Hand-over note after the visit to the vacuum furnace builder

They empty small furnaces and drying chambers, and need a two-stage, oil-sealed rotary vane vacuum pump with its own motor, used alone or behind a booster. We expect 600 a year. It is a middle-priced product: price counts, but a pump that spoils a furnace load costs them more.

What they need:
- Pumping speed of at least 13 L/s on 50 Hz, and 1 Pa or lower with the inlet blanked.
- Continuous running at any inlet pressure up to 1,000 Pa, in rooms up to 35 °C.
- Damp loads are normal. Water must not collect in the oil.
- When the power fails, neither air nor oil may run back into the vessel. The inlet must be shut within 1 s.
- The only supply is a three-phase cable, 380 to 400 V. There is no control wire and no compressed air.
- Inlet and exhaust are KF40 flanges to ISO 2861, both facing up. The exhaust duct can hold up to 0.2 bar of back pressure.
- The bay is 780 mm long, 250 mm wide and 360 mm high, including caps and clamps. The pump stands loose on the floor.
- 75 kg at most, lifted in by hoist.
- Oil level and colour readable while running, and no oil change before 1,500 running hours.
- No opening to a moving part may admit a 12 mm test finger.

The gas is air, water vapour and furnace dust. Corrosive gas, explosive gas and oxygen are excluded.

We have our own turning, milling, grinding, honing, sheet metal work, welding and painting. Regular suppliers cover iron, aluminium and bronze castings, forgings, plastic and rubber mouldings, extrusions, gears, springs, cut gaskets and catalogue parts.

# The design

**Fitting the speed into a 250 mm bay**

13 L/s has to reach the flange, and gaps and motor slip both take a share, so I size the first stage for 15 L/s. A four-pole motor gives about 1,400 rpm, which asks for 0.64 L a turn.

A slow belt-driven pump is the quiet classic, but a 148 mm motor beside it leaves 102 mm of the bay's width for the pump, less than the bore I need. A two-pole motor in line would halve the stages' length. It would also quadruple the load on each millimetre of vane tip: 10 mm of vane weighs 4 g and, with its centre 50 mm out, presses with 4.3 N at 1,400 rpm and 17 N at 2,800. I take the four-pole motor, in line through a jaw coupling.

The first stage gets a 120 mm bore, a 102 mm rotor and 125 mm of length. The crescent below the shaft is 2,645 mm², less 66 mm² for the vanes. Twice a turn over 125 mm, that is 0.64 L, or 15 L/s. The second stage keeps bore and rotor and is 40 mm long, 32% of the first.

Compression work peaks while a vessel is being emptied, with the inlet at about a third of exhaust pressure. With 0.2 bar in the duct it is 3.5 × 37,000 Pa × 0.015 m³/s × 0.4 = 780 W. A 1.5 kW motor leaves the rest for friction and cold oil. It gives 10 N m; the coupling is rated for 17.

The pump body is a stack: front plate, first stator, middle plate, second stator, rear plate. It hangs inside the oil case from the 14 mm front wall of a middle housing, on a 52 mm spigot and four M8 screws. The motor sits on the housing's other side. One rotor for both stages would need a middle plate split across its bearing, because a 102 mm drum can't pass a 25 mm hole. So there are two rotors, joined by a tang in a closed socket.

**Gaps of a few hundredths**

At 1 Pa everything depends on leakage past the rotors. An aluminium body would save mass, but over a 55 K rise it outgrows a steel rotor by 11 × 10⁻⁶ × 125 × 55 = 0.08 mm, nearly doubling the first stage's 0.10 mm end play. Grey iron stays close to the C45 rotors and hones well. The rotors run hotter than the iron, so the first stage's end play falls to about 0.05 mm when warm. The sealing gap above each rotor is 0.04 mm, set on foil before the stack is pinned.

Each rotor carries two phenolic laminate vanes, 37.5 mm high. At the full 18 mm stroke 19.5 mm is still in the slot. A spring under each vane would flex 18 mm every turn. I run the springs through the rotor from vane to vane instead; the distance between the vanes hardly changes, and they flex less than 2 mm.

The journals run directly in the iron. With 1.2 bar across the first rotor, each carries 0.12 × 102 × 125 / 2 = 765 N. The shorter of its two bearings, in the front plate, has 15 mm of length less the 38 mm² oil hole: 765 / (25 × 15 − 38) = 2.3 MPa, or 2.8 at 1.5 bar with a clogged mist collector. The oil is pressure-fed; whether its film carries that when hot is still to be worked out.

Gas leaves through 0.3 mm spring-steel flaps, two on the first stage for high inlet pressure and one on the second. They lie in wells that hold 11 mm of oil. Curved stops limit their bending.

**Oil that also works the inlet valve**

An eccentric on the rear journal and a sprung slider make the oil pump. The crescent is 146 mm² and 8 mm deep, so it delivers 27 mL/s. A plunger spills the excess at about 3 bar. The oil goes to the bearings, to the second stage's sealing line and to two 0.9 mm jets that keep the flap wells full.

A solenoid valve at the inlet could be fed from the motor's terminals, but oil pressure does it without a coil: it pushes an 18 mm piston down and opens a disc valve by 10 mm. Against a 30 N spring and 5 N of air pressure on the stem, the 204 mm² piston ring needs 1.7 bar. At a stop the jets drain the gallery and the spring shuts the disc. The piston displaces 2 mL, which the two jets pass in about 0.16 s with hot oil; I estimate twice that cold. Jets of 0.72 mm would take 0.25 and 0.5 s, and with the run-down that makes 1.1 s cold, too late. Wider jets cost oil pressure: at 1.7 bar these pass 0.67 × 1.27 mm² × 20 m/s = 17 mL/s of hot oil, which leaves 10 of the pump's 27 for bearings, sealing line and slip. Before the jets can drain the gallery, the shaft runs down and still pumps oil. Its 10 kg of rotors have ½ × 10 × 0.051² = 0.013 kg m², the motor's rotor and the fan about 0.004 more, and 600 W of drag, or 4 N m at 149 rad/s, stops them in 0.017 × 149 / 4 = 0.63 s at best, because drag falls with speed.

For damp gas, unscrewing a knob lets air past a non-return ball into the second stage's compression side, so vapour is pushed out before it condenses. A screw in a groove ends the opening after two turns.

**Heat, fingers and castings**

A 166 mm fan on the coupling draws air through slots in the motor bracket, and blows it out behind the side covers along eight fins on each side of the case. I estimate 15 W/K, so 600 W puts the pump 40 K above the room. The intake slots are 11 mm wide and the outlet gaps 10.8 mm, both drawn under the test finger.

Case, housing and bracket are sand-cast A356. At 600 a year, die-casting tools for pieces this large would not pay back. Sand casting asks for 1° of draft, generous walls (6 mm in the case) and 5 mm of stock on the joint faces. Stators and plates are sand-cast iron, milled and ground flat. The first stator's intake is cored; the other oil and gas ways are straight drillings or open grooves. Rotors are turned, slotted and ground between centres. Ports and valve parts are turned from bar. Covers, shroud, baffle, flaps and stops are laser-cut sheet, so each has one thickness. Gaskets are die-cut fibre, which holds its thickness under the screws. The fan is moulded in PA6-GF30. The rails are sawn box tube.

I buy the IEC 90L B14 motor, coupling, shaft seals, O-rings, strainer, mist collector, relief valve, jets, plugs, gauge glass, clamps, rubber feet and fasteners.

Assembly of the pump body starts with vanes and springs in the rotors and the valve in the first stator. The stack is built joint by joint: foil in, clamp, ream the dowel holes through both pieces, foil out, pin. The shaft seals go in before the second stage is added; oil pump, flaps and baffle follow once the stack is complete. The body goes onto the housing, then the motor with bracket, shroud and fan, then the case over its gasket. The inlet port comes after the case, because it reaches through the roof into the valve chamber. It floats 0.5 mm on its screws to follow that chamber.

**Against the brief**

- 13 L/s: 15 L/s displaced; speed at the flange to be tested.
- 1 Pa: to be tested. A cold first stage has its widest end play, so I expect it only after warming up.
- Continuous duty at 35 °C: to be tested. 600 W means about 75 °C, but 1 kW would mean about 100 °C, which is hard on the oil and would call for a stronger fan or more fin area.
- Damp gas: to be tested.
- No air or oil back into the vessel, inlet shut within 1 s: doubtful, with at best 0.63 + 0.16 = 0.79 s estimated hot and 0.63 + 0.32 = 0.95 s cold. A longer run-down can use up what is left. If it does, the gallery needs a dump valve, held shut by current from the motor's terminals; the model has none. Time, tightness and the valve's 1.7 bar with hot oil are to be tested, the first two also cold.
- Three-phase cable only: met. Only the motor needs current, and 380 V is 5% under its 400 V, which IEC 60034-1 allows.
- KF40 ports facing up: met, two upright 55 mm flanges with 41.2 mm recesses.
- 0.2 bar back pressure: to be tested. A clogged mist collector adds up to 0.3 bar before its bypass opens. The pump must never run with its exhaust shut. Because someone will do it one day, the case has a G3/4 relief valve in its end wall, above the oil. It must stay shut up to 0.2 + 0.3 = 0.5 bar, so it opens at 0.6 bar. At 0.7 bar it passes 60 m³/h, and the pump's full flow is 0.015 × 3,600 = 54 m³/h. It blows along the wall, not at whoever reads the window. The shaft seals feel the case's pressure and standard ones take 0.5 bar at most, less at 1,400 rpm, so these are pressure-rated, for 1 bar at that speed. The relief valve, the seals, and the strength of case and window at 0.7 bar, are to be tested.
- Bay: met, 740 × 220 × 325 mm over relief valve, cover screws and caps.
- 75 kg: met, 68 kg. It hangs from an M8 eye rated at 140 kg; how level it hangs is to be tested.
- Oil readable while running: met, by the window in the end of the case, whose 64 mm of visible height is centred on the fill level.
- 1,500 hours between changes: to be tested, and my weakest point. The narrow case holds only 1.9 L to mid-glass, so the oil ages faster than in a roomier sump. If it falls short, the pump needs an oil filter or a longer case, for which the bay has 40 mm left.
- Furnace dust: open. The inlet screen's 2.5 mm holes stop only flakes. A dust filter must go ahead of the inlet, and whether the buyer has one is still to be asked.
- Test finger: not yet shown. The openings are drawn 11 mm at most but left as cast, and sand casting can add about 1 mm. They must be drawn narrower before release.
- Price: not costed. Reaming and pinning each joint on foil is skilled bench work, the price I pay for the 0.04 mm gap.

design.py (build123d, millimetres) builds the pieces and their assembly, and ends with product, the parts list, where each made piece names the folder of its shop programs. Its other words: bodies: what moves as one, the first standing still; joins: how the copies of a body hold; joints: a tree, each at 0 in the pose drawn; holds_by: the pair that keeps a setting, or hand, or load; stops: copies that meet at the end of a range; followers: pushed along until they touch; springs: their two ends; order: each copy with the way it comes from, and how far; show: about six seconds of the product at work; limbs: a latch, tab or flap that bends as part of its piece; yearly: how many are made in a year; spec: the ratings, loads, sizes and flows of such a product; fills: oil, gas, sand, potting or vacuum in a vessel, not drawn. Part 1 of 3:

FILE: design.py
"""Two-stage oil-sealed rotary vane vacuum pump, 15 L/s, with KF40 ports and a 1.5 kW motor."""
import math

from build123d import *


# Heights are counted from the shaft, lengths from the housing's joint face.
DRAFT = 1  # castings fall away from their parting
STOCK = 5  # on the castings' machined faces
PITCH = {3: 0.5, 4: 0.7, 5: 0.8, 6: 1, 8: 1.25}
CLEAR = {3: 3.4, 4: 4.5, 5: 5.5, 6: 6.6, 8: 9}
FINE = 1.5  # pitch of the fill and drain plugs and the exhaust port
GASKET_T = 0.8  # hard, oil-proof fibre, which keeps its thickness under the screws
LEAD_IN, LEAD_SLOPE = 1, math.tan(math.radians(30))  # at bearings, spigots and seal seats
BREAK = 0.3  # chamfer on cut edges that a hand meets; drawn on the turned pieces only
RING_SEAT_D, RING_SET = 16, 1.5  # seat of a 12 x 2 O-ring
SINK_D, SINK = 14, 9  # counterbore for M8

# Base
FOOT_H, FEET_X = 10, (-145, 210)
RAIL_W, RAIL_H, RAIL_WALL, RAIL_X, RAIL_Y, RAIL_MITRE = 55, 25, 3, (-187, 255), 81, 45
RAIL_SCREWS_X, RAIL_ACCESS_D = (20, 55), 16
RAIL_SCREWS = [(x, y) for y in (-RAIL_Y, RAIL_Y) for x in RAIL_SCREWS_X]
AXIS_Z = 135
BOTTOM, TOP, HALF_W, CORNER_R = FOOT_H + RAIL_H - AXIS_Z, 143, 108, 11

# Oil case
CASE_L, CASE_HALF, CASE_TOP, CASE_BOTTOM, CASE_R, WALL = 293, 83, 142, -99, 6, 6
SUMP, ROOF, END = CASE_BOTTOM + WALL, 125, WALL - CASE_L  # the roof is thick under the ports
ROOM = [(40, SUMP), (END, SUMP), (END, ROOF), (-222, ROOF), (-200, ROOF + 8), (-125, ROOF + 8), (-102, ROOF), (40, ROOF)]
FLANGE_L, FLANGE_HALF, LUG_L, LUG_R = 8, 91, 22, 2.5
LUGS = [(CASE_BOTTOM, -63), (9, 38), (108, TOP)]
SCREWS_Y, SCREWS_Z = (-95, 95), (-83, 23.5, 126)
CASE_SCREWS = [(y, z) for y in SCREWS_Y for z in SCREWS_Z]
CASE_GRIP = 14
CASE_DOWELS = [(-80, 132), (80, 132)]  # at both faces of the housing
FINS, FIN_PITCH, FIN_LOW, FIN_L, FIN_ROOT, FIN_TIP = 8, 25, -64, 276, 6, 4
PORT_SEAT, INLET, EXHAUST, FILL = 139, (-58, 38), (-252, -46), (-261, 55)
INLET_SPOT, EXHAUST_SPOT, FILL_SPOT, FILL_D, FILL_SEAT = 80, 55, 34, 26, 136
DRAIN, DRAIN_D, DRAIN_SEAT, DRAIN_SPOT = (-61, -85), 12, 2.5, 19
CASE_VALVE, CASE_VALVE_D, CASE_VALVE_PITCH, CASE_VALVE_SPOT = (-40, 75), 26.44, 1.814, 42  # relief valve G3/4, above the oil
WINDOW = (54, 21)
FRAME, GLASS, SIGHT = (116, 32), (78, 24), (64, 12)  # length and width
FRAME_T, FRAME_SEAT, GLASS_T, FRAME_SCREWS, FRAME_SINK, FRAME_TAP = 5, 6, 4, (-48, 48), 9, 6.5
PANE_RING, PANE_CORD, PANE_SET = (74, 20), 2.5, 2  # the glass floats on an O-ring
GLASS_BACK, WINDOW_PLAY = FRAME_SEAT + GLASS_T, 0.6
WINDOW_STEPS = [((length + WINDOW_PLAY, width + WINDOW_PLAY), depth) for (length, width), depth in
                [(FRAME, FRAME_SEAT), (GLASS, GLASS_BACK + 0.3), (PANE_RING, GLASS_BACK + PANE_SET), (SIGHT, 21)]]

# Middle housing, side covers and motor bracket
HOUSING_L, HOUSING_WALL, DECK_HALF, VENT_HALF = 69, 12, 92.5, 96
SHROUD_T, MOTOR_X = 1, 101
BRACKET_X = HOUSING_L + SHROUD_T
BRACKET_L = MOTOR_X - BRACKET_X
BRACKET_SCREWS = [(y, z) for y in SCREWS_Y for z in SCREWS_Z[::2]]
COVER_L, COVER_T, COVER_R, COVER_LIP, COVER_TOP = HOUSING_L - 1, 1.2, 10, 3, 141.3
COVER_SCREWS = [(HOUSING_L / 2, z) for z in (-83, 124)]
EYE, BALLAST, DECK_SEAT, EYE_SPOT, BALLAST_SPOT = (19, 0), (24, -51), 140, 22, 40
SPIGOT_D, SPIGOT_L, MOUNT_PCD, BACKFACE_D = 52, 6, 74, 134
AIR_D, AIR_DEPTH = 10, 95  # ballast air shaft

# Cooling: the fan draws about 20 L/s through the bracket's slots and the shroud's eye, and blows it along the fins
FAN_ROOM, POST_L = [(70, -88, 131), (VENT_HALF, -72, 114)], 11  # a cross of two bars: half width, floor and roof
PLENUM, SHROUD_EYE, AIR_SLOT = 17, 110, (130, 11)
AIR_SLOTS = [*[((0, z), 0) for z in (84, 101, 118)], *[((y, 5), 90) for y in (-84, 84)]]
FAN_D, FAN_H, FAN_T, FAN_SLEEVE, FAN_BORE, FAN_PIN_D, BLADES, BLADE_L = 166, 19.5, 2.5, 46, 39.92, 5.2, 12, 34

# Pump body, drawn with z along the shaft and y up
BORE_D, ROTOR_D = 120, 102  # 0.644 L a turn
TIP_GAP = 0.04  # set on foil before the stack is pinned
BORE_AT = (0, (ROTOR_D - BORE_D) / 2)
STROKE = BORE_D - ROTOR_D
FRONT_T, STAGE1, PLATE_T, STAGE2 = 28, 125, 30, 40
END_PLAY = {STAGE1: 0.1, STAGE2: 0.06}  # at 100 C in iron at 75 C the rotors gain 0.05 and 0.015
STAGE1_X = -FRONT_T - STAGE1
MIDDLE_X = STAGE1_X - PLATE_T
STAGE2_X = MIDDLE_X - STAGE2
REAR_X = STAGE2_X - PLATE_T
BODY_R, BODY_TOP = 69, 88
BODY = [(-65, -65, 11), (0, -65), (0, -74), (50, -74, 11), (65, -59, 11), (65, 46, 8), (14, BODY_TOP + 3, 8), (-65, BODY_TOP + 3, 3)]
BOLTS = [(-54, -54), (54, -54), (54, 36), (-54, 36)]
FRONT_BOLTS = [*BOLTS[:2], (-13, 60)]
BOLT_TAP, DOWELS, DOWEL_D, DOWEL_DEPTH = 23, [(-38, 47), (38, -65)], 6, 10
UPPER_DOWELS = [(22, 72), (-58, 60)]  # from the second stator into the middle plate
BODY_DOWEL = UPPER_DOWELS[0]  # sets the valve tower under the inlet, once the spigot has entered
DOWEL_TIGHT, DOWEL_SLIP, DOWEL_FREE = 5.99, 6.02, 6.1  # pressed in, slipped on in the stack, and at the housing
BEARING_D, JOURNAL_D, SEAL_D, SEAL_W = 25, 24.96, 40, 7  # seat for DIN 3760 25 x 40 x 7
SEAL_DEPTH, SEAL_ROOM_D, SEAL_ROOM_Z, ROOT_R = 15, 32, 16, 0.4
OVERFLOW, OVERFLOW_L = (16.5, SEAL_ROOM_Z - 1), 66  # at the top of the seals' oil room, so that it stays full
FACE_RING_D, FACE_RING_W, FACE_RING_DEPTH = 91, 4, 2.3
GALLERY, AIRWAY, WAY_D, FEED_Z = (0, 76), (BALLAST[1], 50), 6, 23  # oil and ballast air
FRONT_FEED_Z, INJECTION_D, INJECTION_TOP = 7, 3, 18  # oil to the front bearing and to the second stage's sealing line
PLUG_D, PLUG_PITCH, PLUG_L, PLUG_TAP = 8, 1, 8, 11  # DIN 906 taper plugs in the oil drillings
PLUG_TIP = BODY_TOP - PLUG_L
OIL_JET, JET_THREAD, JET_PITCH, JET_TAP = (-36, 78), 6, 0.75, 7  # two jets flood the wells, and drain the gallery at a stop
JET_SINK_D, JET_SINK, CROSSWAY, CROSSWAY_L, BODY_SIDE = 11, 1, (OIL_JET[1], 13), 69, BODY[0][0]
TRANSFER, TRANSFER_END, GAS_D, TRANSFER_DEPTH = (-24, 57), (35, 52), 12, 14
TRANSFER_L, TRANSFER_R, TRANSFER_W, NOTCH_END, NOTCH_DEPTH = 97, 70, 9, (38, 32), 12
SCOOP_D, SCOOP_W, SCOOP_DEPTH, SCOOP_TURN = 50, 6, 2, 119  # grooves in the bore that lead the gas into the outlet ports
AIR_GROOVE_END, AIR_GROOVE = (-41, 31), 3
BALL_D, BALL_SEAT_D, BALL_ROOM_D, BALL_ROOM, BALL_LIFT = 6, 4, 7.5, 16, 1.5
BALL_Z = BALL_ROOM - math.sqrt(BALL_D**2 - BALL_SEAT_D**2) / 2

# Rotors and vanes
SLOT_W, SLOT_FLOOR, VANE_T, VANE_H = 8, 13, 7.92, 37.5
VANE_PLAY = {STAGE1: 0.25, STAGE2: 0.12}  # at 100 C the vanes gain 0.15 and 0.05 on the iron
POCKET_D, POCKET, SPRINGS1, SPRINGS2 = 5, 8, (-40, 0, 40), (-10, 10)
STUB_L, TANG_SOCKET, TANG, TANG_L = 18, (18, 8), (17, 7.9), 8
CENTRE_DEPTH = 4  # centres for grinding
TANG_Z = STAGE2 + PLATE_T - STUB_L - 0.5
SHAFT_D, HUB_X, HUB_L, HUB_D, HUB_GAP = 24, 7, 25, 40, 16
KEY_W, KEY_H, KEY_L, KEY_DEPTH = 8, 7, 20, 4  # DIN 6885
HUB_Z = HUB_X - STAGE1_X
KEY_Z = HUB_Z + HUB_L / 2
DRIVE_END = [(SHAFT_D - 2, HUB_Z + HUB_L), (SHAFT_D, HUB_Z + HUB_L - 1), (SHAFT_D, HUB_Z), (JOURNAL_D, HUB_Z - 1.5)]

# Oil pump
THROW, PUMP_DEPTH, SLIDER_W, SLIDER_L, SLIDER_END, GROOVE_W = 2, 8, 6, 18, 46, 5
CAM_AT, CAM_D, CAM_Z = (THROW, 0), 20.94, 0.1 - PLATE_T
SUCTION, DELIVERY, DELIVERY_D, DELIVERY_DEPTH = (7.5, -54), (0, 19), 4.5, FEED_Z + 1
GROOVES = [(SUCTION, (SUCTION[0], -7)), ((SUCTION[0], 7), (SUCTION[0], DELIVERY[1])),
           (DELIVERY, (SLIDER_END - GROOVE_W / 2, DELIVERY[1])),
           ((SLIDER_END - GROOVE_W / 2, DELIVERY[1]), (SLIDER_END - GROOVE_W / 2, -5))]
CHECK_D, CHECK_SEAT = 5, 52  # holds the gallery's pressure while the eccentric passes the slider
CHECK_Y = CHECK_SEAT + math.sqrt(CHECK_D**2 - BALL_SEAT_D**2) / 2
RELIEF_D, RELIEF_DEPTH, RELIEF_LIFT = 12, 17, 5  # a plunger that evens out the pump's pulses and spills at 3 bar
PLUNGER_L, PLUNGER_BORE, PLUNGER_POCKET, SPILL_END, SPILL_DEPTH = RELIEF_DEPTH - RELIEF_LIFT, 10, 10.5, (18, GALLERY[1]), 14
LID_T, LID_R, STRAINER_D, STRAINER_L = 4.8, 6, 10, 4
LID = [(-22, -68), (22, -68), (54, -16), (54, 28), (22, 28), (10, 85), (-22, 85)]
LID_SCREWS = [(-13, 58), (-13, -42), (28, -22), (28, 10)]

# Exhaust flaps in their oil wells, and the baffle over them
WELL, WELL_FLOOR, WEIR = (-58, -12), 70, 81
FLAPS1, FLAPS2, FINGERS = (30, 80), (STAGE2 / 2,), (-9, 9)
FLAP_T, FLAP_W, FLAP_HEEL, FLAP_L, FLAP_ROOT, FLAP_SCREW = 0.3, 34, 16, 25, -40, -10
FLAP_LIFT, STOP_T, STOP_R = 7, 2, 80  # the stop's curve keeps the flap's root under 360 MPa
BAFFLE_T, BAFFLE_R, BAFFLE_Y, BAFFLE_LIP, BAFFLE_X = 1.5, 2, (-72, -7), 22, (REAR_X + 2, -3)
BAFFLE_SCREWS_Y, BAFFLE_SCREW_Z = (-52, -22), 8

# Ports: KF40 flanges to ISO 2861
KF_D, KF_RECESS, KF_DEPTH, KF_RIM, KF_TAPER, KF_WEB, KF_FACE = 55, 41.2, 2.5, 3, 15, 3.9, 180
NECK_D, NECK_R, FLARE_R = 42, 2, 5
NECK_BORE, THROAT_D, EXHAUST_THROAT = 37, 34, 29
INLET_D, INLET_T, INLET_PCD, INLET_SINK_D, INLET_SINK = 78, 8, 65, 9.5, 4.5
INLET_HOLE, INLET_GASKET_D, INLET_CLEAR = 53.5, 52.5, 6  # the port floats 0.5 on the case and follows the valve tower
INLET_BASE = PORT_SEAT + GASKET_T
EXHAUST_D, EXHAUST_T, EXHAUST_THREAD, EXHAUST_TAIL, EXHAUST_RING_D = 54, 4, 36, 15, 42
MIST_D, MIST_L, MIST_THREAD, MIST_PITCH, MIST_NIPPLE, MIST_TAP = 33, 32, 30, 1, 6, 8  # comes out with the exhaust port
LEDGE, SCREEN_T, SCREEN_HOLE, SCREEN_PITCH = 20, 0.5, 2.5, 3
CLAMP_D, CLAMP_BORE, CLAMP_H, CLAMP_HINGE, CLAMP_PIVOT, CLAMP_PIN_D = 72, 47, 16, (-39, 7), (41, 11), 3.5

# Inlet shut-off valve: oil pressure opens it, its spring shuts it
TOWER_AT = (INLET[1], INLET[0] - GASKET_T - STAGE1_X)
TOWER_D, TOWER_TOP, CHAMBER_D, CHAMBER_FLOOR = 62, 120, 52, 91
TOWER_SIDE = TOWER_AT[0] + TOWER_D / 2
DUCT_D, DUCT_FLOOR, DUCT_SHELF, BOSS_D, RIB_W = 50, 10, 70, 28, 16
INTAKE, INTAKE_Z = [(21, 30), (21, 72, 5), (58, 42, 5), (58, 0)], (33, 118)  # the cored pocket in the bore
CYLINDER_D, CYLINDER_FLOOR, VENT_D = 18, 49, 5
PILOT, VENT = (GALLERY[1], TOWER_AT[1]), (CYLINDER_FLOOR + 3, TOWER_AT[1])  # oil over the piston; the case's air under it
VALVE_SEAT, VALVE_LIFT, SEAT_W, SEAT_H = 109, 10, 1, 1.5
DISC_D, DISC_T, DISC_HOLE, DISC_SEAL_HOLE, DISC_SEAL_T, DISC_SEAL_SET, WASHER_T = 39, 3, 6, 5.5, 2, 1.8, 1.5
DISC_Z = VALVE_SEAT - DISC_SEAL_SET - DISC_T
STEM_D, STEM_THREAD, STEM_SLOT, PISTON_Z, PISTON_T, CROWN_D, CROWN_H, PISTON_BORE, PISTON_POCKET = 8, 4, (1, 1.5), 61, 11.5, 15, 20, 11.5, 18
GUIDE_D, GUIDE_L, GUIDE_PCD, GUIDE_SINK, GUIDE_TAP = 34, 9, 25, 6.8, 6

# Gas ballast valve
BALLAST_D, BALLAST_T, BALLAST_PCD, BALLAST_TURN, BALLAST_SINK_D = 39, 6, 31, 250, 6
KNOB_D, KNOB_WAIST, KNOB_H, KNOB_BAND, KNOB_Z = 28, 26, 26, 7, 6.5
LAND_D, KNOB_THREAD, KNOB_PITCH, KNOB_DEPTH, KNOB_TAP, KNOB_SKIRT, JET_D = 20, 16, 1, 22, 19.5, 12, 3
KNOB_STOP, KNOB_TURNS = (0, 3), 2  # a screw in the skirt runs in a groove and ends the opening
KNOB_AIR, KNOB_AIR_D = (0, KNOB_DEPTH - 1.4), 2.5  # air inlet

# Motor: IEC 90L with a B14 flange
MOTOR_PCD, MOTOR_SPIGOT, MOTOR_L, COWL_X, COWL_AF = 115, 95, 296, 211, 148
BOX_X, BOX_L, BOX_W, BOX_FLOOR, BOX_TOP, GLAND_X, GLAND_Z = 96, 106, 100, 60, 97, 21, 72

# Springs: wire, outside diameter, active coils, free and fitted length
VANE_SPRING = (0.6, 4.6, 40, 76, BORE_D - 2 * (VANE_H - POCKET))
VALVE_SPRING = (1.1, 11, 12, 43, PISTON_Z + PISTON_POCKET - CYLINDER_FLOOR)
SLIDER_SPRING = (0.5, 5, 14, 25, SLIDER_END - SLIDER_L - JOURNAL_D / 2)
RELIEF_SPRING = (1.1, 9.6, 5, 20.5, RELIEF_LIFT + PLUNGER_POCKET)  # gives way from 2.2 bar
DELIVERY_SPRING = (0.4, 5, 14, 28, 25.1)  # lifts at 0.4 bar
BALLAST_SPRING = (0.4, 6, 8, 14, 12.3)  # lifts at 0.25 bar

UP = (Align.CENTER, Align.CENTER, Align.MIN)
DOWN = (Align.CENTER, Align.CENTER, Align.MAX)


def circle_of(pcd, count, start, at=(0, 0)):
    turns = [math.radians(start + 360 * k / count) for k in range(count)]
    return [(at[0] + pcd / 2 * math.cos(a), at[1] + pcd / 2 * math.sin(a)) for a in turns]


MOUNT_SCREWS, MOTOR_BOLTS = circle_of(MOUNT_PCD, 4, 45), circle_of(MOTOR_PCD, 4, 45)
INLET_SCREWS, BALLAST_SCREWS = circle_of(INLET_PCD, 4, 45), circle_of(BALLAST_PCD, 3, BALLAST_TURN)
SCOOP_AT = circle_of(BORE_D + 2 * SCOOP_DEPTH - SCOOP_D, 1, SCOOP_TURN, BORE_AT)[0]
GUIDE_SCREWS = circle_of(GUIDE_PCD, 2, 0)
BAFFLE_SCREWS = [(x, y) for x in (STAGE2_X - BAFFLE_SCREW_Z, BAFFLE_SCREW_Z - FRONT_T) for y in BAFFLE_SCREWS_Y]
SCREEN_HOLES = [p for i in range(-6, 7) for j in range(-6, 7)
                if math.hypot(*(p := (SCREEN_PITCH * (i + j / 2), SCREEN_PITCH * j * math.sqrt(3) / 2))) < THROAT_D / 2 - 0.5]


def about(at, points):
    return [(at[0] + u, at[1] + v) for u, v in points]


def on(side, level, points):
    """Places on the face that looks toward side; points give the other two coordinates."""
    k = "XYZ".index(side[1])
    way = [(side[0] + "1" if i == k else 0) for i in range(3)]
    return [Plane((*p[:k], level, *p[k:]), z_dir=tuple(map(int, way))).location for p in points]


def holes(places, d, depth):
    with Locations(*places):
        Cylinder(d / 2, depth, align=DOWN, mode=Mode.SUBTRACT)


def spot_faces(places, d, height=12):
    with Locations(*places):
        Cylinder(d / 2, height, align=UP, mode=Mode.SUBTRACT)


def tapped(places, d, depth):
    holes(places, d, depth)
    holes(places, d - PITCH[d], depth + 2 * PITCH[d])


def plugged(places, depth):
    holes(places, PLUG_D, PLUG_TAP)
    holes(places, PLUG_D - PLUG_PITCH, depth)


def lead_in(side, level, d, at=(0, 0)):
    with Locations(*on(side, level, [at])):
        Cone(d / 2, d / 2 + LEAD_IN * LEAD_SLOPE, LEAD_IN, align=DOWN, mode=Mode.SUBTRACT)


def turned(profile):
    """A solid of revolution about z from (diameter, z) corners; a third number rounds that corner."""
    with BuildPart() as piece:
        with BuildSketch(Plane.XZ):
            add(outline([(d / 2, *rest) for d, *rest in profile]))
        revolve(axis=Axis.Z)
    return piece.part


def outline(corners):
    """A polygon of (u, v) corners; a third number rounds that corner."""
    with BuildSketch() as shape:
        with BuildLine():
            Polyline(*[c[:2] for c in corners], close=True)
        make_face()
        for u, v, radius in (c for c in corners if len(c) == 3):
            fillet(shape.vertices().sort_by_distance((u, v, 0))[0], radius)
    return shape.sketch


def groove(a, b, width):
    SlotCenterPoint(((a[0] + b[0]) / 2, (a[1] + b[1]) / 2), b, width)


def drafted(corners, half):
    """A cast block that parts at y = 0."""
    with BuildPart() as block:
        with BuildSketch(Plane.XZ):
            add(outline(corners))
        extrude(amount=half, taper=DRAFT)
        mirror(about=Plane.XZ)
    return block.part


def slab(x0, x1, z0, z1, half, shoulder=0):
    with BuildPart() as block:
        add(drafted([(x0, z0), (x1, z0), (x1, z1), (x0, z1)], half))
        if shoulder:
            fillet([e for e in sides(block).filter_by(Axis.X) if e.center().Z > (z0 + z1) / 2], shoulder)
    return block.part


def sides(block):
    by_y = block.edges().group_by(Axis.Y)
    return by_y[0] + by_y[-1]


# ---- Oil case, housing and base

def case_casting():
    with BuildPart() as fin:
        root = CASE_HALF - 0.3
        flank = [(root - 1, 8), (root, 8), (root, FIN_ROOT / 2, 3), (HALF_W - 0.5, FIN_TIP / 2, 1.5)]
        with BuildSketch(Plane.YZ.offset(2)):
            add(outline(flank + [(y, -z, *r) for y, z, *r in flank[::-1]]))
        extrude(amount=-CASE_L)
        with BuildSketch():
            add(outline([(2, root - 1), (1, HALF_W), (1 - FIN_L, HALF_W, 10), (-FIN_L, root - 1)]))
        extrude(amount=10, both=True, mode=Mode.INTERSECT)
        mirror(about=Plane.XZ)
    with BuildPart() as case:
        add(drafted([(-CASE_L, CASE_BOTTOM, CASE_R), (STOCK, CASE_BOTTOM), (STOCK, CASE_TOP), (-CASE_L, CASE_TOP, CASE_R)], CASE_HALF))
        fillet([e for e in sides(case) if e.center().X < 0], CASE_R - 1.5)
        add(slab(-FLANGE_L, STOCK, CASE_BOTTOM, TOP, FLANGE_HALF))
        for z0, z1 in LUGS:
            with BuildPart() as lug:
                add(slab(-LUG_L, STOCK, z0, z1, HALF_W, CORNER_R * (z1 == TOP)))
                fillet([e for e in lug.edges() if e.center().X < 3 - LUG_L and e.center().Z > z0 + 3 and abs(e.center().Y) > 1], LUG_R)
        with Locations(*[(0, 0, FIN_LOW + k * FIN_PITCH) for k in range(FINS)]):
            add(fin.part)
    return case.part


def case_room():
    with BuildPart() as room:
        add(drafted([ROOM[0], *[(*p, 7) for p in ROOM[1:-1]], ROOM[-1]], CASE_HALF - WALL))
        fillet([e for e in sides(room) if e.center().X < 0], 4)
        for (y, z), height, thickness in [(WINDOW, FRAME[0], 11), (DRAIN, 28, 7), (CASE_VALVE, 36, 9)]:  # pads behind window, drain and relief valve
            with BuildSketch(Plane.YZ.offset(END)), Locations((math.copysign(CASE_HALF, y), z)):
                RectangleRounded(2 * (CASE_HALF - abs(y) + 20), height + 8, 10)
            extrude(amount=thickness, mode=Mode.SUBTRACT)
    return room.part


def make_oil_case():
    with BuildPart() as case:
        add(case_casting())
        add(case_room(), mode=Mode.SUBTRACT)
        split(bisect_by=Plane.YZ, keep=Keep.BOTTOM)
        holes(on("+X", 0, CASE_SCREWS), CLEAR[8], LUG_L)
        holes(on("+X", 0, CASE_DOWELS), DOWEL_FREE, DOWEL_DEPTH)
        spot_faces(on("-X", -CASE_GRIP, CASE_SCREWS), SINK_D)
        for at, seat, spot, d in [(INLET, PORT_SEAT, INLET_SPOT, INLET_HOLE), (EXHAUST, PORT_SEAT, EXHAUST_SPOT, EXHAUST_THREAD),
                                  (FILL, FILL_SEAT, FILL_SPOT, FILL_D)]:
            spot_faces(on("+Z", seat, [at]), spot)
            holes(on("+Z", seat, [at]), d, 20)
        holes(on("+Z", PORT_SEAT, [EXHAUST]), EXHAUST_RING_D, RING_SET)
        tapped(on("+Z", PORT_SEAT, about(INLET, INLET_SCREWS)), 5, 9.5)
        for (length, width), depth in WINDOW_STEPS:
            with BuildSketch(Plane.YZ.offset(-CASE_L)), Locations(WINDOW):
                SlotOverall(length, width, rotation=90)
            extrude(amount=depth, mode=Mode.SUBTRACT)
        tapped(on("-X", FRAME_SEAT - CASE_L, about(WINDOW, [(0, z) for z in FRAME_SCREWS])), 4, FRAME_TAP)
        spot_faces(on("-X", DRAIN_SEAT - CASE_L, [DRAIN]), DRAIN_SPOT)
        holes(on("-X", DRAIN_SEAT - CASE_L, [DRAIN]), DRAIN_D, 20)
        spot_faces(on("-X", DRAIN_SEAT - CASE_L, [CASE_VALVE]), CASE_VALVE_SPOT)
        holes(on("-X", DRAIN_SEAT - CASE_L, [CASE_VALVE]), CASE_VALVE_D, 20)
    return case.part


def housing_casting():
    end, base, seat = HOUSING_L + STOCK, BOTTOM - STOCK, HALF_W - COVER_T
    with BuildPart() as housing:
        add(slab(-STOCK, end, base, TOP, DECK_HALF))
        add(slab(-STOCK, end, base, TOP - 2.6, seat, CORNER_R))  # under the covers
        with BuildSketch(Plane.YZ.offset(-STOCK)):  # vents between the lugs, too narrow for a finger
            for (_, z0), (z1, _) in zip(LUGS, LUGS[1:]):
                add(outline([(HALF_W, z0), (HALF_W, z1), (VENT_HALF, z1 - 1, 3), (VENT_HALF, z0 + 1, 3)]))
            mirror(about=Plane.YZ)
        extrude(amount=30, mode=Mode.SUBTRACT)
    return housing.part


def housing_room():  # the fan's room, open to the rear, and a window to each side
    front = HOUSING_WALL + 2
    with BuildPart() as room:
        for back, half, low, high in [*[(HOUSING_L + 35, *bar) for bar in FAN_ROOM], (HOUSING_L - POST_L, HALF_W + 30, *FAN_ROOM[1][1:])]:
            add(drafted([(front, low, 8), (back, low, 8), (back, high, 8), (front, high, 8)], half))
        for (x, y), low in [(BALLAST, AIRWAY[1] - 12), (EYE, 118)]:  # bosses on the front wall
            with BuildSketch(Plane.XY.offset(low)):
                groove((0, y), (x, y), 24)
            extrude(amount=TOP, mode=Mode.SUBTRACT)
    return room.part


def make_housing():
    with BuildPart() as housing:
        add(housing_casting())
        add(housing_room(), mode=Mode.SUBTRACT)
        with Locations((HOUSING_L / 2, 0, BOTTOM)):
            Box(HOUSING_L, 300, 300, align=UP, mode=Mode.INTERSECT)
        tapped(on("-X", 0, CASE_SCREWS) + on("+X", HOUSING_L, BRACKET_SCREWS), 8, 20)
        holes(on("-X", 0, [BODY_DOWEL, *CASE_DOWELS]), DOWEL_TIGHT, DOWEL_DEPTH)
        holes(on("+X", HOUSING_L, CASE_DOWELS), DOWEL_FREE, DOWEL_DEPTH)
        holes(on("-X", 0, [(0, 0)]), SPIGOT_D, 16)
        lead_in("-X", 0, SPIGOT_D)
        holes(on("-X", 0, MOUNT_SCREWS), CLEAR[8], 16)
        spot_faces(on("+X", HOUSING_WALL, MOUNT_SCREWS), SINK_D)
        holes(on("-X", 0, [AIRWAY]), WAY_D, BALLAST[0])
        spot_faces(on("+Z", DECK_SEAT, [BALLAST]), BALLAST_SPOT)
        holes(on("+Z", DECK_SEAT, [BALLAST]), RING_SEAT_D, RING_SET)
        holes(on("+Z", DECK_SEAT, [BALLAST]), AIR_D, AIR_DEPTH)
        tapped(on("+Z", DECK_SEAT, about(BALLAST, BALLAST_SCREWS)), 3, 6.5)
        spot_faces(on("+Z", DECK_SEAT, [EYE]), EYE_SPOT)
        tapped(on("+Z", DECK_SEAT, [EYE]), 8, 16)
        tapped(on("-Z", BOTTOM, RAIL_SCREWS), 8, 20)
        tapped(on("-Y", COVER_T - HALF_W, COVER_SCREWS) + on("+Y", HALF_W - COVER_T, COVER_SCREWS), 4, 9)
    return housing.part


def bracket_edge(inset=0):
    """Follows the housing's crowned top, and stays clear of the rails."""
    half, low, high = HALF_W - inset, BOTTOM + 1 + inset, TOP - inset
    shoulder = (high - half * math.tan(math.radians(DRAFT)), CORNER_R - inset)
    return outline([(-half, low), (half, low), (half, *shoulder), (0, high), (-half, *shoulder)])


def bracket_casting(stock=0):
    with BuildPart() as bracket:
        with BuildSketch(Plane.XY.offset(BRACKET_L + stock)):
            add(bracket_edge())
        extrude(amount=-BRACKET_L - 2 * stock, taper=DRAFT)
        for half, low, high in FAN_ROOM:  # air room
            with BuildPart(mode=Mode.SUBTRACT) as room:
                with BuildSketch(Plane.XY.offset(-stock)), Locations((0, (low + high) / 2)):
                    RectangleRounded(2 * half, high - low, 8)
                extrude(amount=PLENUM + stock, taper=DRAFT)
                fillet(room.edges().group_by(Axis.Z)[-1], 2.5)
        with BuildSketch(Plane.XY.offset(-stock)):  # opening for the motor, and intake slots
            Circle(MOTOR_SPIGOT / 2 - STOCK)
            with Locations(*[Location(*slot) for slot in AIR_SLOTS]):
                SlotOverall(*AIR_SLOT)
        extrude(amount=BRACKET_L + 2 * stock, taper=DRAFT, mode=Mode.SUBTRACT)
    return bracket.part


def make_motor_bracket():  # drawn with z along the shaft and y up
    with BuildPart() as bracket:
        add(bracket_casting())
        holes(on("+Z", BRACKET_L, [(0, 0)]), MOTOR_SPIGOT, BRACKET_L)  # IEC 90 B14
        holes(on("+Z", BRACKET_L, MOTOR_BOLTS + BRACKET_SCREWS), CLEAR[8], BRACKET_L)
        holes(on("+Z", BRACKET_L, BRACKET_SCREWS), SINK_D, SINK)
        spot_faces(on("-Z", BRACKET_L - HOUSING_WALL, [(0, 0)]), BACKFACE_D)
        holes(on("-Z", 0, CASE_DOWELS), DOWEL_TIGHT, DOWEL_DEPTH)
    return bracket.part


def make_fan_shroud():
    with BuildPart() as shroud:
        with BuildSketch():
            add(bracket_edge(1.5))
        extrude(amount=SHROUD_T)
        for points, d in [([(0, 0)], SHROUD_EYE), (BRACKET_SCREWS, CLEAR[8]), (CASE_DOWELS, CLEAR[6])]:
            holes(on("-Z", 0, points), d, SHROUD_T)
    return shroud.part


def fan_moulding():
    with BuildPart() as fan:
        Cylinder(FAN_D / 2, FAN_T, align=UP)
        with BuildSketch(Plane.XY.offset(FAN_T)):
            Circle(FAN_SLEEVE / 2)
            with PolarLocations((FAN_D - BLADE_L) / 2 - 1, BLADES, 180 / BLADES):
                SlotOverall(BLADE_L, FAN_T)
        extrude(amount=FAN_H - FAN_T, taper=DRAFT)
        fillet([e for w in fan.faces().filter_by(Axis.Z).sort_by(Axis.Z)[1].inner_wires() for e in w.edges()], 0.8)
    return fan.part


def make_fan():  # pressed on the motor's hub, and pinned by that hub's set screw
    with BuildPart() as fan:
        add(fan_moulding())
        holes(on("-Z", 0, [(0, 0)]), FAN_BORE, FAN_H)
        holes(on("+X", FAN_SLEEVE / 2, [(0, HUB_L / 2)]), FAN_PIN_D, 6)
    return fan.part


def case_gasket_edges():
    """Outer and inner outline; the outer follows the draft of the case's joint face."""
    fall = math.tan(math.radians(DRAFT))
    (low, a), (b, c), (d, high) = LUGS
    tip, inside = HALF_W * fall, CASE_HALF - WALL
    outer = [(HALF_W, low + tip), (HALF_W, a - tip), (FLANGE_HALF, a - tip), (FLANGE_HALF, b + tip), (HALF_W, b + tip), (HALF_W, c - tip),
             (FLANGE_HALF, c - tip), (FLANGE_HALF, d + tip), (HALF_W, d + tip), (HALF_W, high - tip, CORNER_R)]
    inner = [(inside, SUMP + 1, 4), (inside, ROOF, 4)]
    left = lambda half: [(-y, *rest) for y, *rest in half[::-1]]
    return [(0, low), *outer, (0, high), *left(outer)], inner + left(inner)


def make_case_gasket():
    outer, inner = case_gasket_edges()
    with BuildPart() as gasket:
        with BuildSketch():
            add(outline(outer))
            add(outline(inner), mode=Mode.SUBTRACT)
        extrude(amount=GASKET_T)
        holes(on("-Z", 0, CASE_SCREWS), CLEAR[8], GASKET_T)
        holes(on("-Z", 0, CASE_DOWELS), CLEAR[6], GASKET_T)
    return gasket.part


def make_side_cover():
    y, z, low = -HALF_W, COVER_TOP, BOTTOM + 1
    lip = y + COVER_T + COVER_R + COVER_LIP
    with BuildPart() as cover:
        with BuildSketch(Plane.YZ):
            add(outline([(y, low), (y + COVER_T, low), (y + COVER_T, z - COVER_T, COVER_R), (lip, z - COVER_T), (lip, z), (y, z, COVER_R + COVER_T)]))
        extrude(amount=COVER_L / 2, both=True)
        holes(on("-Y", y, [(0, h) for _, h in COVER_SCREWS]), CLEAR[4], COVER_T)
    return cover.part


def make_rail():
    (x0, x1), run = RAIL_X, RAIL_H * math.tan(math.radians(RAIL_MITRE))
    with BuildPart() as rail:
        with BuildSketch(Plane.YZ.offset(x0)), Locations((0, RAIL_H / 2)):
            RectangleRounded(RAIL_W, RAIL_H, RAIL_WALL)
            Rectangle(RAIL_W - 2 * RAIL_WALL, RAIL_H - 2 * RAIL_WALL, mode=Mode.SUBTRACT)
        extrude(amount=x1 - x0)
        with BuildSketch(Plane.XZ):
            add(outline([(x0, 0), (x1, 0), (x1 - run, RAIL_H), (x0 + run, RAIL_H)]))
        extrude(amount=RAIL_W, both=True, mode=Mode.INTERSECT)
        holes(on("-Z", 0, [(x, 0) for x in RAIL_SCREWS_X]), CLEAR[8], RAIL_H)
        holes(on("-Z", 0, [(x, 0) for x in RAIL_SCREWS_X]), RAIL_ACCESS_D, RAIL_WALL)
        holes(on("-Z", 0, [(x, 0) for x in FEET_X]), CLEAR[6], RAIL_WALL)
    return rail.part


def oval(size, thickness, opening=None):
    with BuildPart() as plate:
        with BuildSketch():
            SlotOverall(*size)
            if opening:
                SlotOverall(*opening, mode=Mode.SUBTRACT)
        extrude(amount=thickness)
    return plate.part


def make_window_frame():
    with BuildPart() as frame:
        add(oval(FRAME, FRAME_T, SIGHT))
        with Locations(*[(x, 0, FRAME_T) for x in FRAME_SCREWS]):
            CounterSinkHole(CLEAR[4] / 2, FRAME_SINK / 2, counter_sink_angle=90)
    return frame.part


# ---- Pump body

def body_casting(z0, z1, parting):
    """The outside of a stator or plate, drafted both ways from its parting."""
    with BuildSketch() as section:
        with Locations(BORE_AT):
            Circle(BODY_R)
        add(outline(BODY))
        fillet([v for v in section.vertices() if abs(math.dist((v.X, v.Y), BORE_AT) - BODY_R) < 0.01 and abs(v.X) < BODY_R - 1], 6)
    with BuildPart() as body:
        with Locations((0, 0, parting)):
            add(Solid.extrude_taper(section.face(), (0, 0, z1 - parting), DRAFT))
            add(Solid.extrude_taper(section.face(), (0, 0, parting - z0), DRAFT).mirror(Plane.XY))
    return body.part


def plate(thickness, bolts=BOLTS, dowels=DOWELS):
    with BuildPart() as body:
        add(body_casting(0, thickness, thickness / 2))
        split(bisect_by=Plane.XZ.offset(-BODY_TOP))
        holes(on("-Z", 0, bolts), CLEAR[8], thickness)
        holes(on("-Z", 0, dowels), DOWEL_SLIP, thickness)
    return body.part


def oil_feed(z, floor=0):
    """Bearing, and a plugged drilling down to it from the oil gallery."""
    holes(on("-Z", 0, [(0, 0)]), BEARING_D, PLATE_T)
    plugged(on("+Y", BODY_TOP, [(0, z)]), BODY_TOP - floor)


def bore_and_well(length, flaps):
    holes(on("-Z", 0, [BORE_AT]), BORE_D, length)
    well = [(WELL[0], WELL_FLOOR), (WELL[1], WELL_FLOOR), (WELL[1], TOP), (-HALF_W, TOP), (-HALF_W, WEIR), (WELL[0], WEIR)]
    extrude(outline(well), length, dir=(0, 0, 1), mode=Mode.SUBTRACT)
    holes(on("+Y", WELL_FLOOR, fingers(TRANSFER[0], flaps)), GAS_D, 30)
    with Locations(*[(*SCOOP_AT, z) for _, z in fingers(0, flaps)]):
        Cylinder(SCOOP_D / 2, SCOOP_W, mode=Mode.SUBTRACT)
    tapped(on("+Y", WELL_FLOOR, fingers(FLAP_ROOT + FLAP_SCREW, flaps)), 4, 9)


def fingers(x, flaps):
    return [(x, z + side) for z in flaps for side in FINGERS]


def first_stator_casting(stock=0):
    with BuildPart() as stator:
        add(body_casting(-stock, STAGE1 + stock, TOWER_AT[1]))
        with Locations(*on("+Y", 0, [TOWER_AT])):
            Cylinder(TOWER_D / 2, TOWER_TOP + stock, align=UP)
    return stator.part


def intake_core(stock=0):
    """The duct from the valve chamber into the bore, on both sides of a rib that carries the valve's cylinder and bears the vanes."""
    with BuildPart() as core:
        with Locations(*on("+Y", DUCT_FLOOR, [TOWER_AT])):
            Cylinder(DUCT_D / 2, CHAMBER_FLOOR + 1 - DUCT_FLOOR, align=UP)
            Cylinder(CHAMBER_D / 2 - 3, TOWER_TOP + 30 - DUCT_FLOOR, align=UP)
        with Locations((INTAKE[0][0], DUCT_SHELF, 0)):  # keeps off the sealing line
            Box(DUCT_D, DUCT_SHELF, STAGE1, align=(Align.MAX, Align.MAX, Align.MIN), mode=Mode.SUBTRACT)
        with BuildSketch(Plane.XY.offset(INTAKE_Z[0])):
            add(outline(INTAKE))
        extrude(amount=INTAKE_Z[1] - INTAKE_Z[0])
        with BuildSketch(Plane.XZ), Locations(TOWER_AT):
            Circle(BOSS_D / 2)
            Rectangle(TOWER_D, RIB_W)
        extrude(amount=-CHAMBER_FLOOR - stock, mode=Mode.SUBTRACT)
    return core.part


def make_first_stator():
    with BuildPart() as stator:
        add(first_stator_casting())
        add(intake_core(), mode=Mode.SUBTRACT)
        split(bisect_by=Plane.XY.offset(STAGE1), keep=Keep.BOTTOM)
        with Locations((0, BODY_TOP, 0)):  # seat of the baffle
            Box(HALF_W, 10, STAGE1, align=(Align.MAX, Align.MIN, Align.MIN), mode=Mode.SUBTRACT)
        bore_and_well(STAGE1, FLAPS1)
        holes(on("-Z", 0, [TRANSFER]), GAS_D, TRANSFER_L)
        holes(on("-Z", 0, [GALLERY, AIRWAY]), WAY_D, STAGE1)
        tapped(on("-Z", 0, BOLTS) + on("+Z", STAGE1, FRONT_BOLTS), 8, BOLT_TAP)
        holes(on("-Z", 0, DOWELS) + on("+Z", STAGE1, DOWELS), DOWEL_TIGHT, DOWEL_DEPTH)
        for d, top, floor in [(CHAMBER_D, TOWER_TOP, CHAMBER_FLOOR), (CYLINDER_D, CHAMBER_FLOOR, CYLINDER_FLOOR)]:
            holes(on("+Y", top, [TOWER_AT]), d, top - floor)
            lead_in("+Y", top, d, TOWER_AT)
        tapped(on("+Y", CHAMBER_FLOOR, about(TOWER_AT, GUIDE_SCREWS)), 3, GUIDE_TAP)
        plugged(on("+X", TOWER_SIDE, [PILOT]), TOWER_SIDE)
        holes(on("+X", TOWER_SIDE, [VENT]), VENT_D, TOWER_D / 2)
    return stator.part


def make_second_stator():
    with BuildPart() as stator:
        add(plate(STAGE2, dowels=UPPER_DOWELS))
        bore_and_well(STAGE2, FLAPS2)
        holes(on("-Z", 0, DOWELS), DOWEL_TIGHT, DOWEL_DEPTH)
        holes(on("-Z", 0, [GALLERY]), WAY_D, STAGE2)
        feed = on("+Y", BODY_TOP, [(0, STAGE2 / 2)])  # the gap over the rotor meters this oil
        plugged(feed, INJECTION_TOP)
        holes(feed, INJECTION_D, BODY_TOP)
        for a, b, width, depth in [(TRANSFER_END, NOTCH_END, GAS_D, NOTCH_DEPTH), (AIRWAY, AIR_GROOVE_END, AIR_GROOVE, AIR_GROOVE)]:
            with BuildSketch(Plane.XY.offset(STAGE2)):
                groove(a, b, width)
            extrude(amount=-depth, mode=Mode.SUBTRACT)
    return stator.part


def make_front_plate():
    nose, spigot = FRONT_T + SPIGOT_L, SPIGOT_D - 0.04
    with BuildPart() as front:
        add(plate(FRONT_T, FRONT_BOLTS))
        add(turned([(0, 0), (spigot, 0), (spigot, nose - LEAD_IN), (spigot - 2 * LEAD_IN * LEAD_SLOPE, nose), (0, nose)]))
        oil_feed(FRONT_FEED_Z)
        holes(on("-Z", 0, [GALLERY]), WAY_D, FRONT_FEED_Z)
        for d, depth in [(SEAL_ROOM_D, nose - SEAL_ROOM_Z), (SEAL_D, SEAL_DEPTH)]:
            holes(on("+Z", nose, [(0, 0)]), d, depth)
        lead_in("-Z", 0, BEARING_D)
        lead_in("+Z", nose, SEAL_D)
        holes(on("+X", BODY_R, [OVERFLOW]), WAY_D, OVERFLOW_L)
        holes(on("+Z", FRONT_T, FRONT_BOLTS), SINK_D, SINK)
        holes(on("+Z", FRONT_T, [BODY_DOWEL]), DOWEL_FREE, DOWEL_DEPTH)
        tapped(on("+Z", FRONT_T, MOUNT_SCREWS), 8, 16)
        holes(on("+Z", FRONT_T, [AIRWAY]), WAY_D, FRONT_T)
        holes(on("+Z", FRONT_T, [AIRWAY]), RING_SEAT_D, RING_SET)
        with BuildSketch(Plane.XY.offset(FRONT_T)):
            Circle((FACE_RING_D + FACE_RING_W) / 2)
            Circle((FACE_RING_D - FACE_RING_W) / 2, mode=Mode.SUBTRACT)
        extrude(amount=-FACE_RING_DEPTH, mode=Mode.SUBTRACT)
        tapped(on("+Y", BODY_TOP, [(x, BAFFLE_SCREW_Z) for x in BAFFLE_SCREWS_Y]), 4, 10)
    return front.part


def make_middle_plate():
    with BuildPart() as middle:
        add(plate(PLATE_T))
        oil_feed(FEED_Z)
        for at, d in [(GALLERY, WAY_D), (TRANSFER, GAS_D - 0.5), (AIRWAY, BALL_SEAT_D), (OIL_JET, JET_THREAD - JET_PITCH)]:
            holes(on("-Z", 0, [at]), d, PLATE_T)
        for side, level in [("-Z", 0), ("+Z", PLATE_T)]:
            lead_in(side, level, BEARING_D)
            holes(on(side, level, [OIL_JET]), JET_THREAD, JET_TAP)
            holes(on(side, level, [OIL_JET]), JET_SINK_D, JET_SINK)
        plugged(on("-X", BODY_SIDE, [CROSSWAY]), CROSSWAY_L)
        holes(on("-Z", 0, [AIRWAY]), BALL_ROOM_D, BALL_ROOM)
        holes(on("-Z", 0, UPPER_DOWELS), DOWEL_TIGHT, DOWEL_DEPTH)
        with BuildSketch():  # channel from the first stage to the second
            with BuildLine(mode=Mode.PRIVATE) as way:
                RadiusArc(TRANSFER, TRANSFER_END, TRANSFER_R)
            SlotArc(way.edge(), TRANSFER_W)
        extrude(amount=TRANSFER_DEPTH, mode=Mode.SUBTRACT)
    return middle.part


def make_rear_plate():
    with BuildPart() as rear:
        add(plate(PLATE_T))
        oil_feed(FEED_Z, CHECK_SEAT)
        lead_in("+Z", PLATE_T, BEARING_D)
        holes(on("+Y", CHECK_SEAT, [(0, FEED_Z)]), BALL_SEAT_D, CHECK_SEAT)
        for d, depth in [(RELIEF_D, RELIEF_DEPTH), (PLUNGER_BORE, RELIEF_DEPTH + 1), (WAY_D, PLATE_T)]:
            holes(on("-Z", 0, [GALLERY]), d, depth)
        holes(on("-Z", 0, [DELIVERY]), DELIVERY_D, DELIVERY_DEPTH)
        with BuildSketch():  # spill port, which also vents the plunger's back
            groove(GALLERY, SPILL_END, GROOVE_W)
        extrude(amount=SPILL_DEPTH, mode=Mode.SUBTRACT)
        with BuildSketch():  # oil pump: the slider's slot, suction and delivery
            Rectangle(SLIDER_END - 1, SLIDER_W, align=(Align.MIN, Align.CENTER))
            for a, b in GROOVES:
                groove(a, b, GROOVE_W)
        extrude(amount=PUMP_DEPTH, mode=Mode.SUBTRACT)
        tapped(on("-Z", 0, LID_SCREWS), 5, 10)
        tapped(on("+Y", BODY_TOP, [(x, PLATE_T - BAFFLE_SCREW_Z) for x in BAFFLE_SCREWS_Y]), 4, 10)
    return rear.part


def centre_hole(side, level):
    with Locations(*on(side, level, [(0, 0)])):
        Cone(0, CENTRE_DEPTH * math.tan(math.radians(30)), CENTRE_DEPTH, align=DOWN, mode=Mode.SUBTRACT)


def rotor(length, rear, front, springs):
    with BuildPart() as drum:
        d, face = ROTOR_D - 2 * TIP_GAP, END_PLAY[length] / 2
        add(turned([(0, rear), (JOURNAL_D, rear), (JOURNAL_D, face, ROOT_R), (d, face),
                    (d, length - face), (JOURNAL_D, length - face, ROOT_R), (JOURNAL_D, front), (0, front)]))
        with PolarLocations(SLOT_FLOOR, 2, 90):
            Box(ROTOR_D, SLOT_W, length, align=(Align.MIN, Align.CENTER, Align.MIN), mode=Mode.SUBTRACT)
        holes(on("+Y", SLOT_FLOOR, [(0, length / 2 + z) for z in springs]), POCKET_D, 2 * SLOT_FLOOR)
    return drum.part


def make_first_rotor():
    with BuildPart() as first:
        add(rotor(STAGE1, -STUB_L, DRIVE_END[-1][1], SPRINGS1))
        add(turned([(0, DRIVE_END[0][1]), *DRIVE_END, (0, DRIVE_END[-1][1])]))
        with BuildSketch(Plane.YZ.offset(SHAFT_D / 2 - KEY_DEPTH)), Locations((0, KEY_Z)):
            SlotOverall(KEY_L, KEY_W, rotation=90)
        extrude(amount=KEY_H, mode=Mode.SUBTRACT)
        with BuildSketch(Plane.XY.offset(-STUB_L)):  # drives the second rotor, and leaves the journal whole
            SlotOverall(*TANG_SOCKET)
        extrude(amount=TANG_L, mode=Mode.SUBTRACT)
        centre_hole("+Z", HUB_Z + HUB_L)
        centre_hole("-Z", TANG_L - STUB_L)
    return first.part


def make_second_rotor():
    with BuildPart() as second:
        add(rotor(STAGE2, CAM_Z + PUMP_DEPTH, TANG_Z, SPRINGS2))
        with BuildSketch(Plane.XY.offset(TANG_Z)):
            SlotOverall(*TANG)
        extrude(amount=TANG_L)
        with Locations((*CAM_AT, CAM_Z)):  # eccentric of the oil pump
            Cylinder(CAM_D / 2, PUMP_DEPTH, align=UP)
        centre_hole("+Z", TANG_Z + TANG_L)
        centre_hole("-Z", CAM_Z)
    return second.part


def vane(length, springs):
    r = VANE_T / 2
    with BuildPart() as blade:
        with BuildSketch():
            Rectangle(VANE_T, VANE_H - r, align=(Align.CENTER, Align.MIN))
            with Locations((0, VANE_H - r)):
                Circle(r)
        extrude(amount=(length - VANE_PLAY[length]) / 2, both=True)
        holes(on("-Y", 0, [(0, z) for z in springs]), POCKET_D, POCKET)
    return blade.part


def make_first_vane():
    return vane(STAGE1, SPRINGS1)


def make_second_vane():
    return vane(STAGE2, SPRINGS2)


def make_oil_slider():
    with BuildPart() as slider:
        Box(SLIDER_L, SLIDER_W - 0.08, PUMP_DEPTH - 0.08, align=(Align.MIN, Align.CENTER, Align.CENTER))
    return slider.part


PLUNGER = [(RELIEF_D - 0.8, PLUNGER_L), (RELIEF_D - 0.04, PLUNGER_L - 0.8), (RELIEF_D - 0.04, 0)]


def make_relief_plunger():
    with BuildPart() as plunger:
        add(turned([(0, PLUNGER_L), *PLUNGER, (0, 0)]))
        holes(on("-Z", 0, [(0, 0)]), PLUNGER_BORE, PLUNGER_POCKET)
    return plunger.part


def make_oil_pump_lid():
    with BuildPart() as lid:
        with BuildSketch():
            add(outline([(*p, LID_R) for p in LID]))
        extrude(amount=LID_T)
        for points, d in [(LID_SCREWS, CLEAR[5]), ([SUCTION], STRAINER_D)]:
            holes(on("-Z", 0, points), d, LID_T)
    return lid.part


def flap_edge():
    half = [(-FLAP_HEEL, -FLAP_W / 2, 2), (FLAP_L, -FLAP_W / 2, 7), (FLAP_L, -1, 7), (0, -1, 0.9)]
    return half + [(x, -y, r) for x, y, r in half[::-1]]


def make_flap():
    with BuildPart() as flap:
        with BuildSketch():
            add(outline(flap_edge()))
        extrude(amount=FLAP_T)
        holes(on("-Z", 0, fingers(FLAP_SCREW, [0])), CLEAR[4], FLAP_T)
    return flap.part


def make_flap_stop():
    lift = math.radians(FLAP_LIFT)
    x, z = FLAP_L * math.cos(lift), FLAP_L * math.sin(lift)
    with BuildPart() as stop:
        with BuildSketch(Plane.XZ):
            add(outline([(-FLAP_HEEL, 0), (0, 0, STOP_R + STOP_T), (x, z), (x - STOP_T * math.sin(lift), z + STOP_T * math.cos(lift)),
                         (-STOP_T * math.tan(lift / 2), STOP_T, STOP_R), (-FLAP_HEEL, STOP_T)]))
        extrude(amount=FLAP_W / 2, both=True)
        holes(on("-Z", 0, fingers(FLAP_SCREW, [0])), CLEAR[4], STOP_T)
    return stop.part


def make_baffle():
    (y0, y1), t = BAFFLE_Y, BAFFLE_T
    with BuildPart() as baffle:
        with BuildSketch(Plane.YZ.offset(BAFFLE_X[0])):
            add(outline([(y1, 0), (y1, t), (y0, t, BAFFLE_R + t), (y0, -BAFFLE_LIP), (y0 + t, -BAFFLE_LIP), (y0 + t, 0, BAFFLE_R)]))
        extrude(amount=BAFFLE_X[1] - BAFFLE_X[0])
        holes(on("-Z", 0, BAFFLE_SCREWS), CLEAR[4], t)
    return baffle.part


# ---- Ports and valves: profiles are (diameter, z), from the top down

def broken_rim(d, top):
    return [(d - 2 * BREAK, top), (d, top - BREAK)]


def kf_flange(face):
    back = face - KF_RIM - (KF_D - NECK_D) / 2 * math.tan(math.radians(KF_TAPER))
    return [*broken_rim(KF_D, face), (KF_D, face - KF_RIM), (NECK_D, back, NECK_R)]


def kf_bore(face, end, throat):
    return [(KF_RECESS, face), (KF_RECESS, face - KF_DEPTH), (NECK_BORE, face - KF_DEPTH), (NECK_BORE, face - LEDGE),
            (throat, face - LEDGE), (throat, end)]


INLET_FACE, INLET_END, EXHAUST_FACE = KF_FACE - INLET_BASE, VALVE_SEAT - INLET_BASE, KF_FACE - PORT_SEAT
INLET_TAIL = [(INLET_D, BREAK), (INLET_D - 2 * BREAK, 0), (CHAMBER_D - 0.1, 0), (CHAMBER_D - 0.1, INLET_END + 2 * SEAT_H),
              (CHAMBER_D - 1.5, INLET_END + SEAT_H), (THROAT_D + 2 * (SEAT_W + SEAT_H), INLET_END + SEAT_H), (THROAT_D + 2 * SEAT_W, INLET_END)]
INLET_GROOVE = (48, INLET_END + 4.5, 3.4)  # root diameter, lower flank, width
EXHAUST_STUB = [(EXHAUST_D, 0), (EXHAUST_THREAD, 0), (EXHAUST_THREAD, 1 - EXHAUST_TAIL), (EXHAUST_THREAD - 2, -EXHAUST_TAIL)]
EXHAUST_RELIEF = (33.6, -4, 4)
BALLAST_HUB = [(9.3, KNOB_Z + KNOB_DEPTH), (9.3, KNOB_Z + KNOB_DEPTH - RING_SET), (14, KNOB_Z + KNOB_DEPTH - RING_SET), (14, 25.5),
               (KNOB_THREAD, 24.5), (KNOB_THREAD, 18), (LAND_D - 0.1, 18), (LAND_D - 0.1, BALLAST_T), (BALLAST_D - 1, BALLAST_T),
               (BALLAST_D, BALLAST_T - 0.5), (BALLAST_D, 0)]

# stop screw's track, friction O-ring (12% squeeze) and thread relief
BALLAST_GROOVES = [(13, KNOB_Z + KNOB_STOP[1] - 2, 3.5 + KNOB_TURNS * KNOB_PITCH), (16.5, 14.2, 2.7), (14.4, 18, 2)]
KNOB = [(KNOB_D - 2, KNOB_H), (KNOB_D, KNOB_H - 1), (KNOB_D, KNOB_H - KNOB_BAND), (KNOB_WAIST, KNOB_H - KNOB_BAND - 1), (KNOB_WAIST, 0)]
STEM_L, STEM_NECK, STEM_TIP = DISC_Z - PISTON_Z, VALVE_SEAT - PISTON_Z, 56.5
PISTON = [(STEM_D - 0.6, STEM_L), (STEM_D - 0.04, STEM_L - 1), (STEM_D - 0.04, CROWN_H), (CROWN_D, CROWN_H), (CROWN_D, PISTON_T),
          (CYLINDER_D - 0.04, PISTON_T), (CYLINDER_D - 0.04, 0)]
STEM_END = [(STEM_THREAD - 0.8, STEM_TIP), (STEM_THREAD, STEM_TIP - 0.4), (STEM_THREAD, STEM_NECK), (DISC_HOLE - 0.1, STEM_NECK), (DISC_HOLE - 0.1, STEM_L)]
STEM_RELIEF = (3, STEM_NECK, WASHER_T)
GUIDE_HEAD = DISC_Z - VALVE_LIFT - CHAMBER_FLOOR
GUIDE = [(GUIDE_D, GUIDE_HEAD), (GUIDE_D, 0), (CYLINDER_D - 0.04, 0), (CYLINDER_D - 0.04, 1 - GUIDE_L), (CYLINDER_D - 0.6, -GUIDE_L)]
GUIDE_GROOVE, STEM_GROOVE = (15.6, -5, 2), (10.5, -2, 2)  # their O-rings keep the oil out of the inlet


def ring_groove(d, z, width):
    add(turned([(d, z), (d + 8, z), (d + 8, z + width), (d, z + width)]), mode=Mode.SUBTRACT)
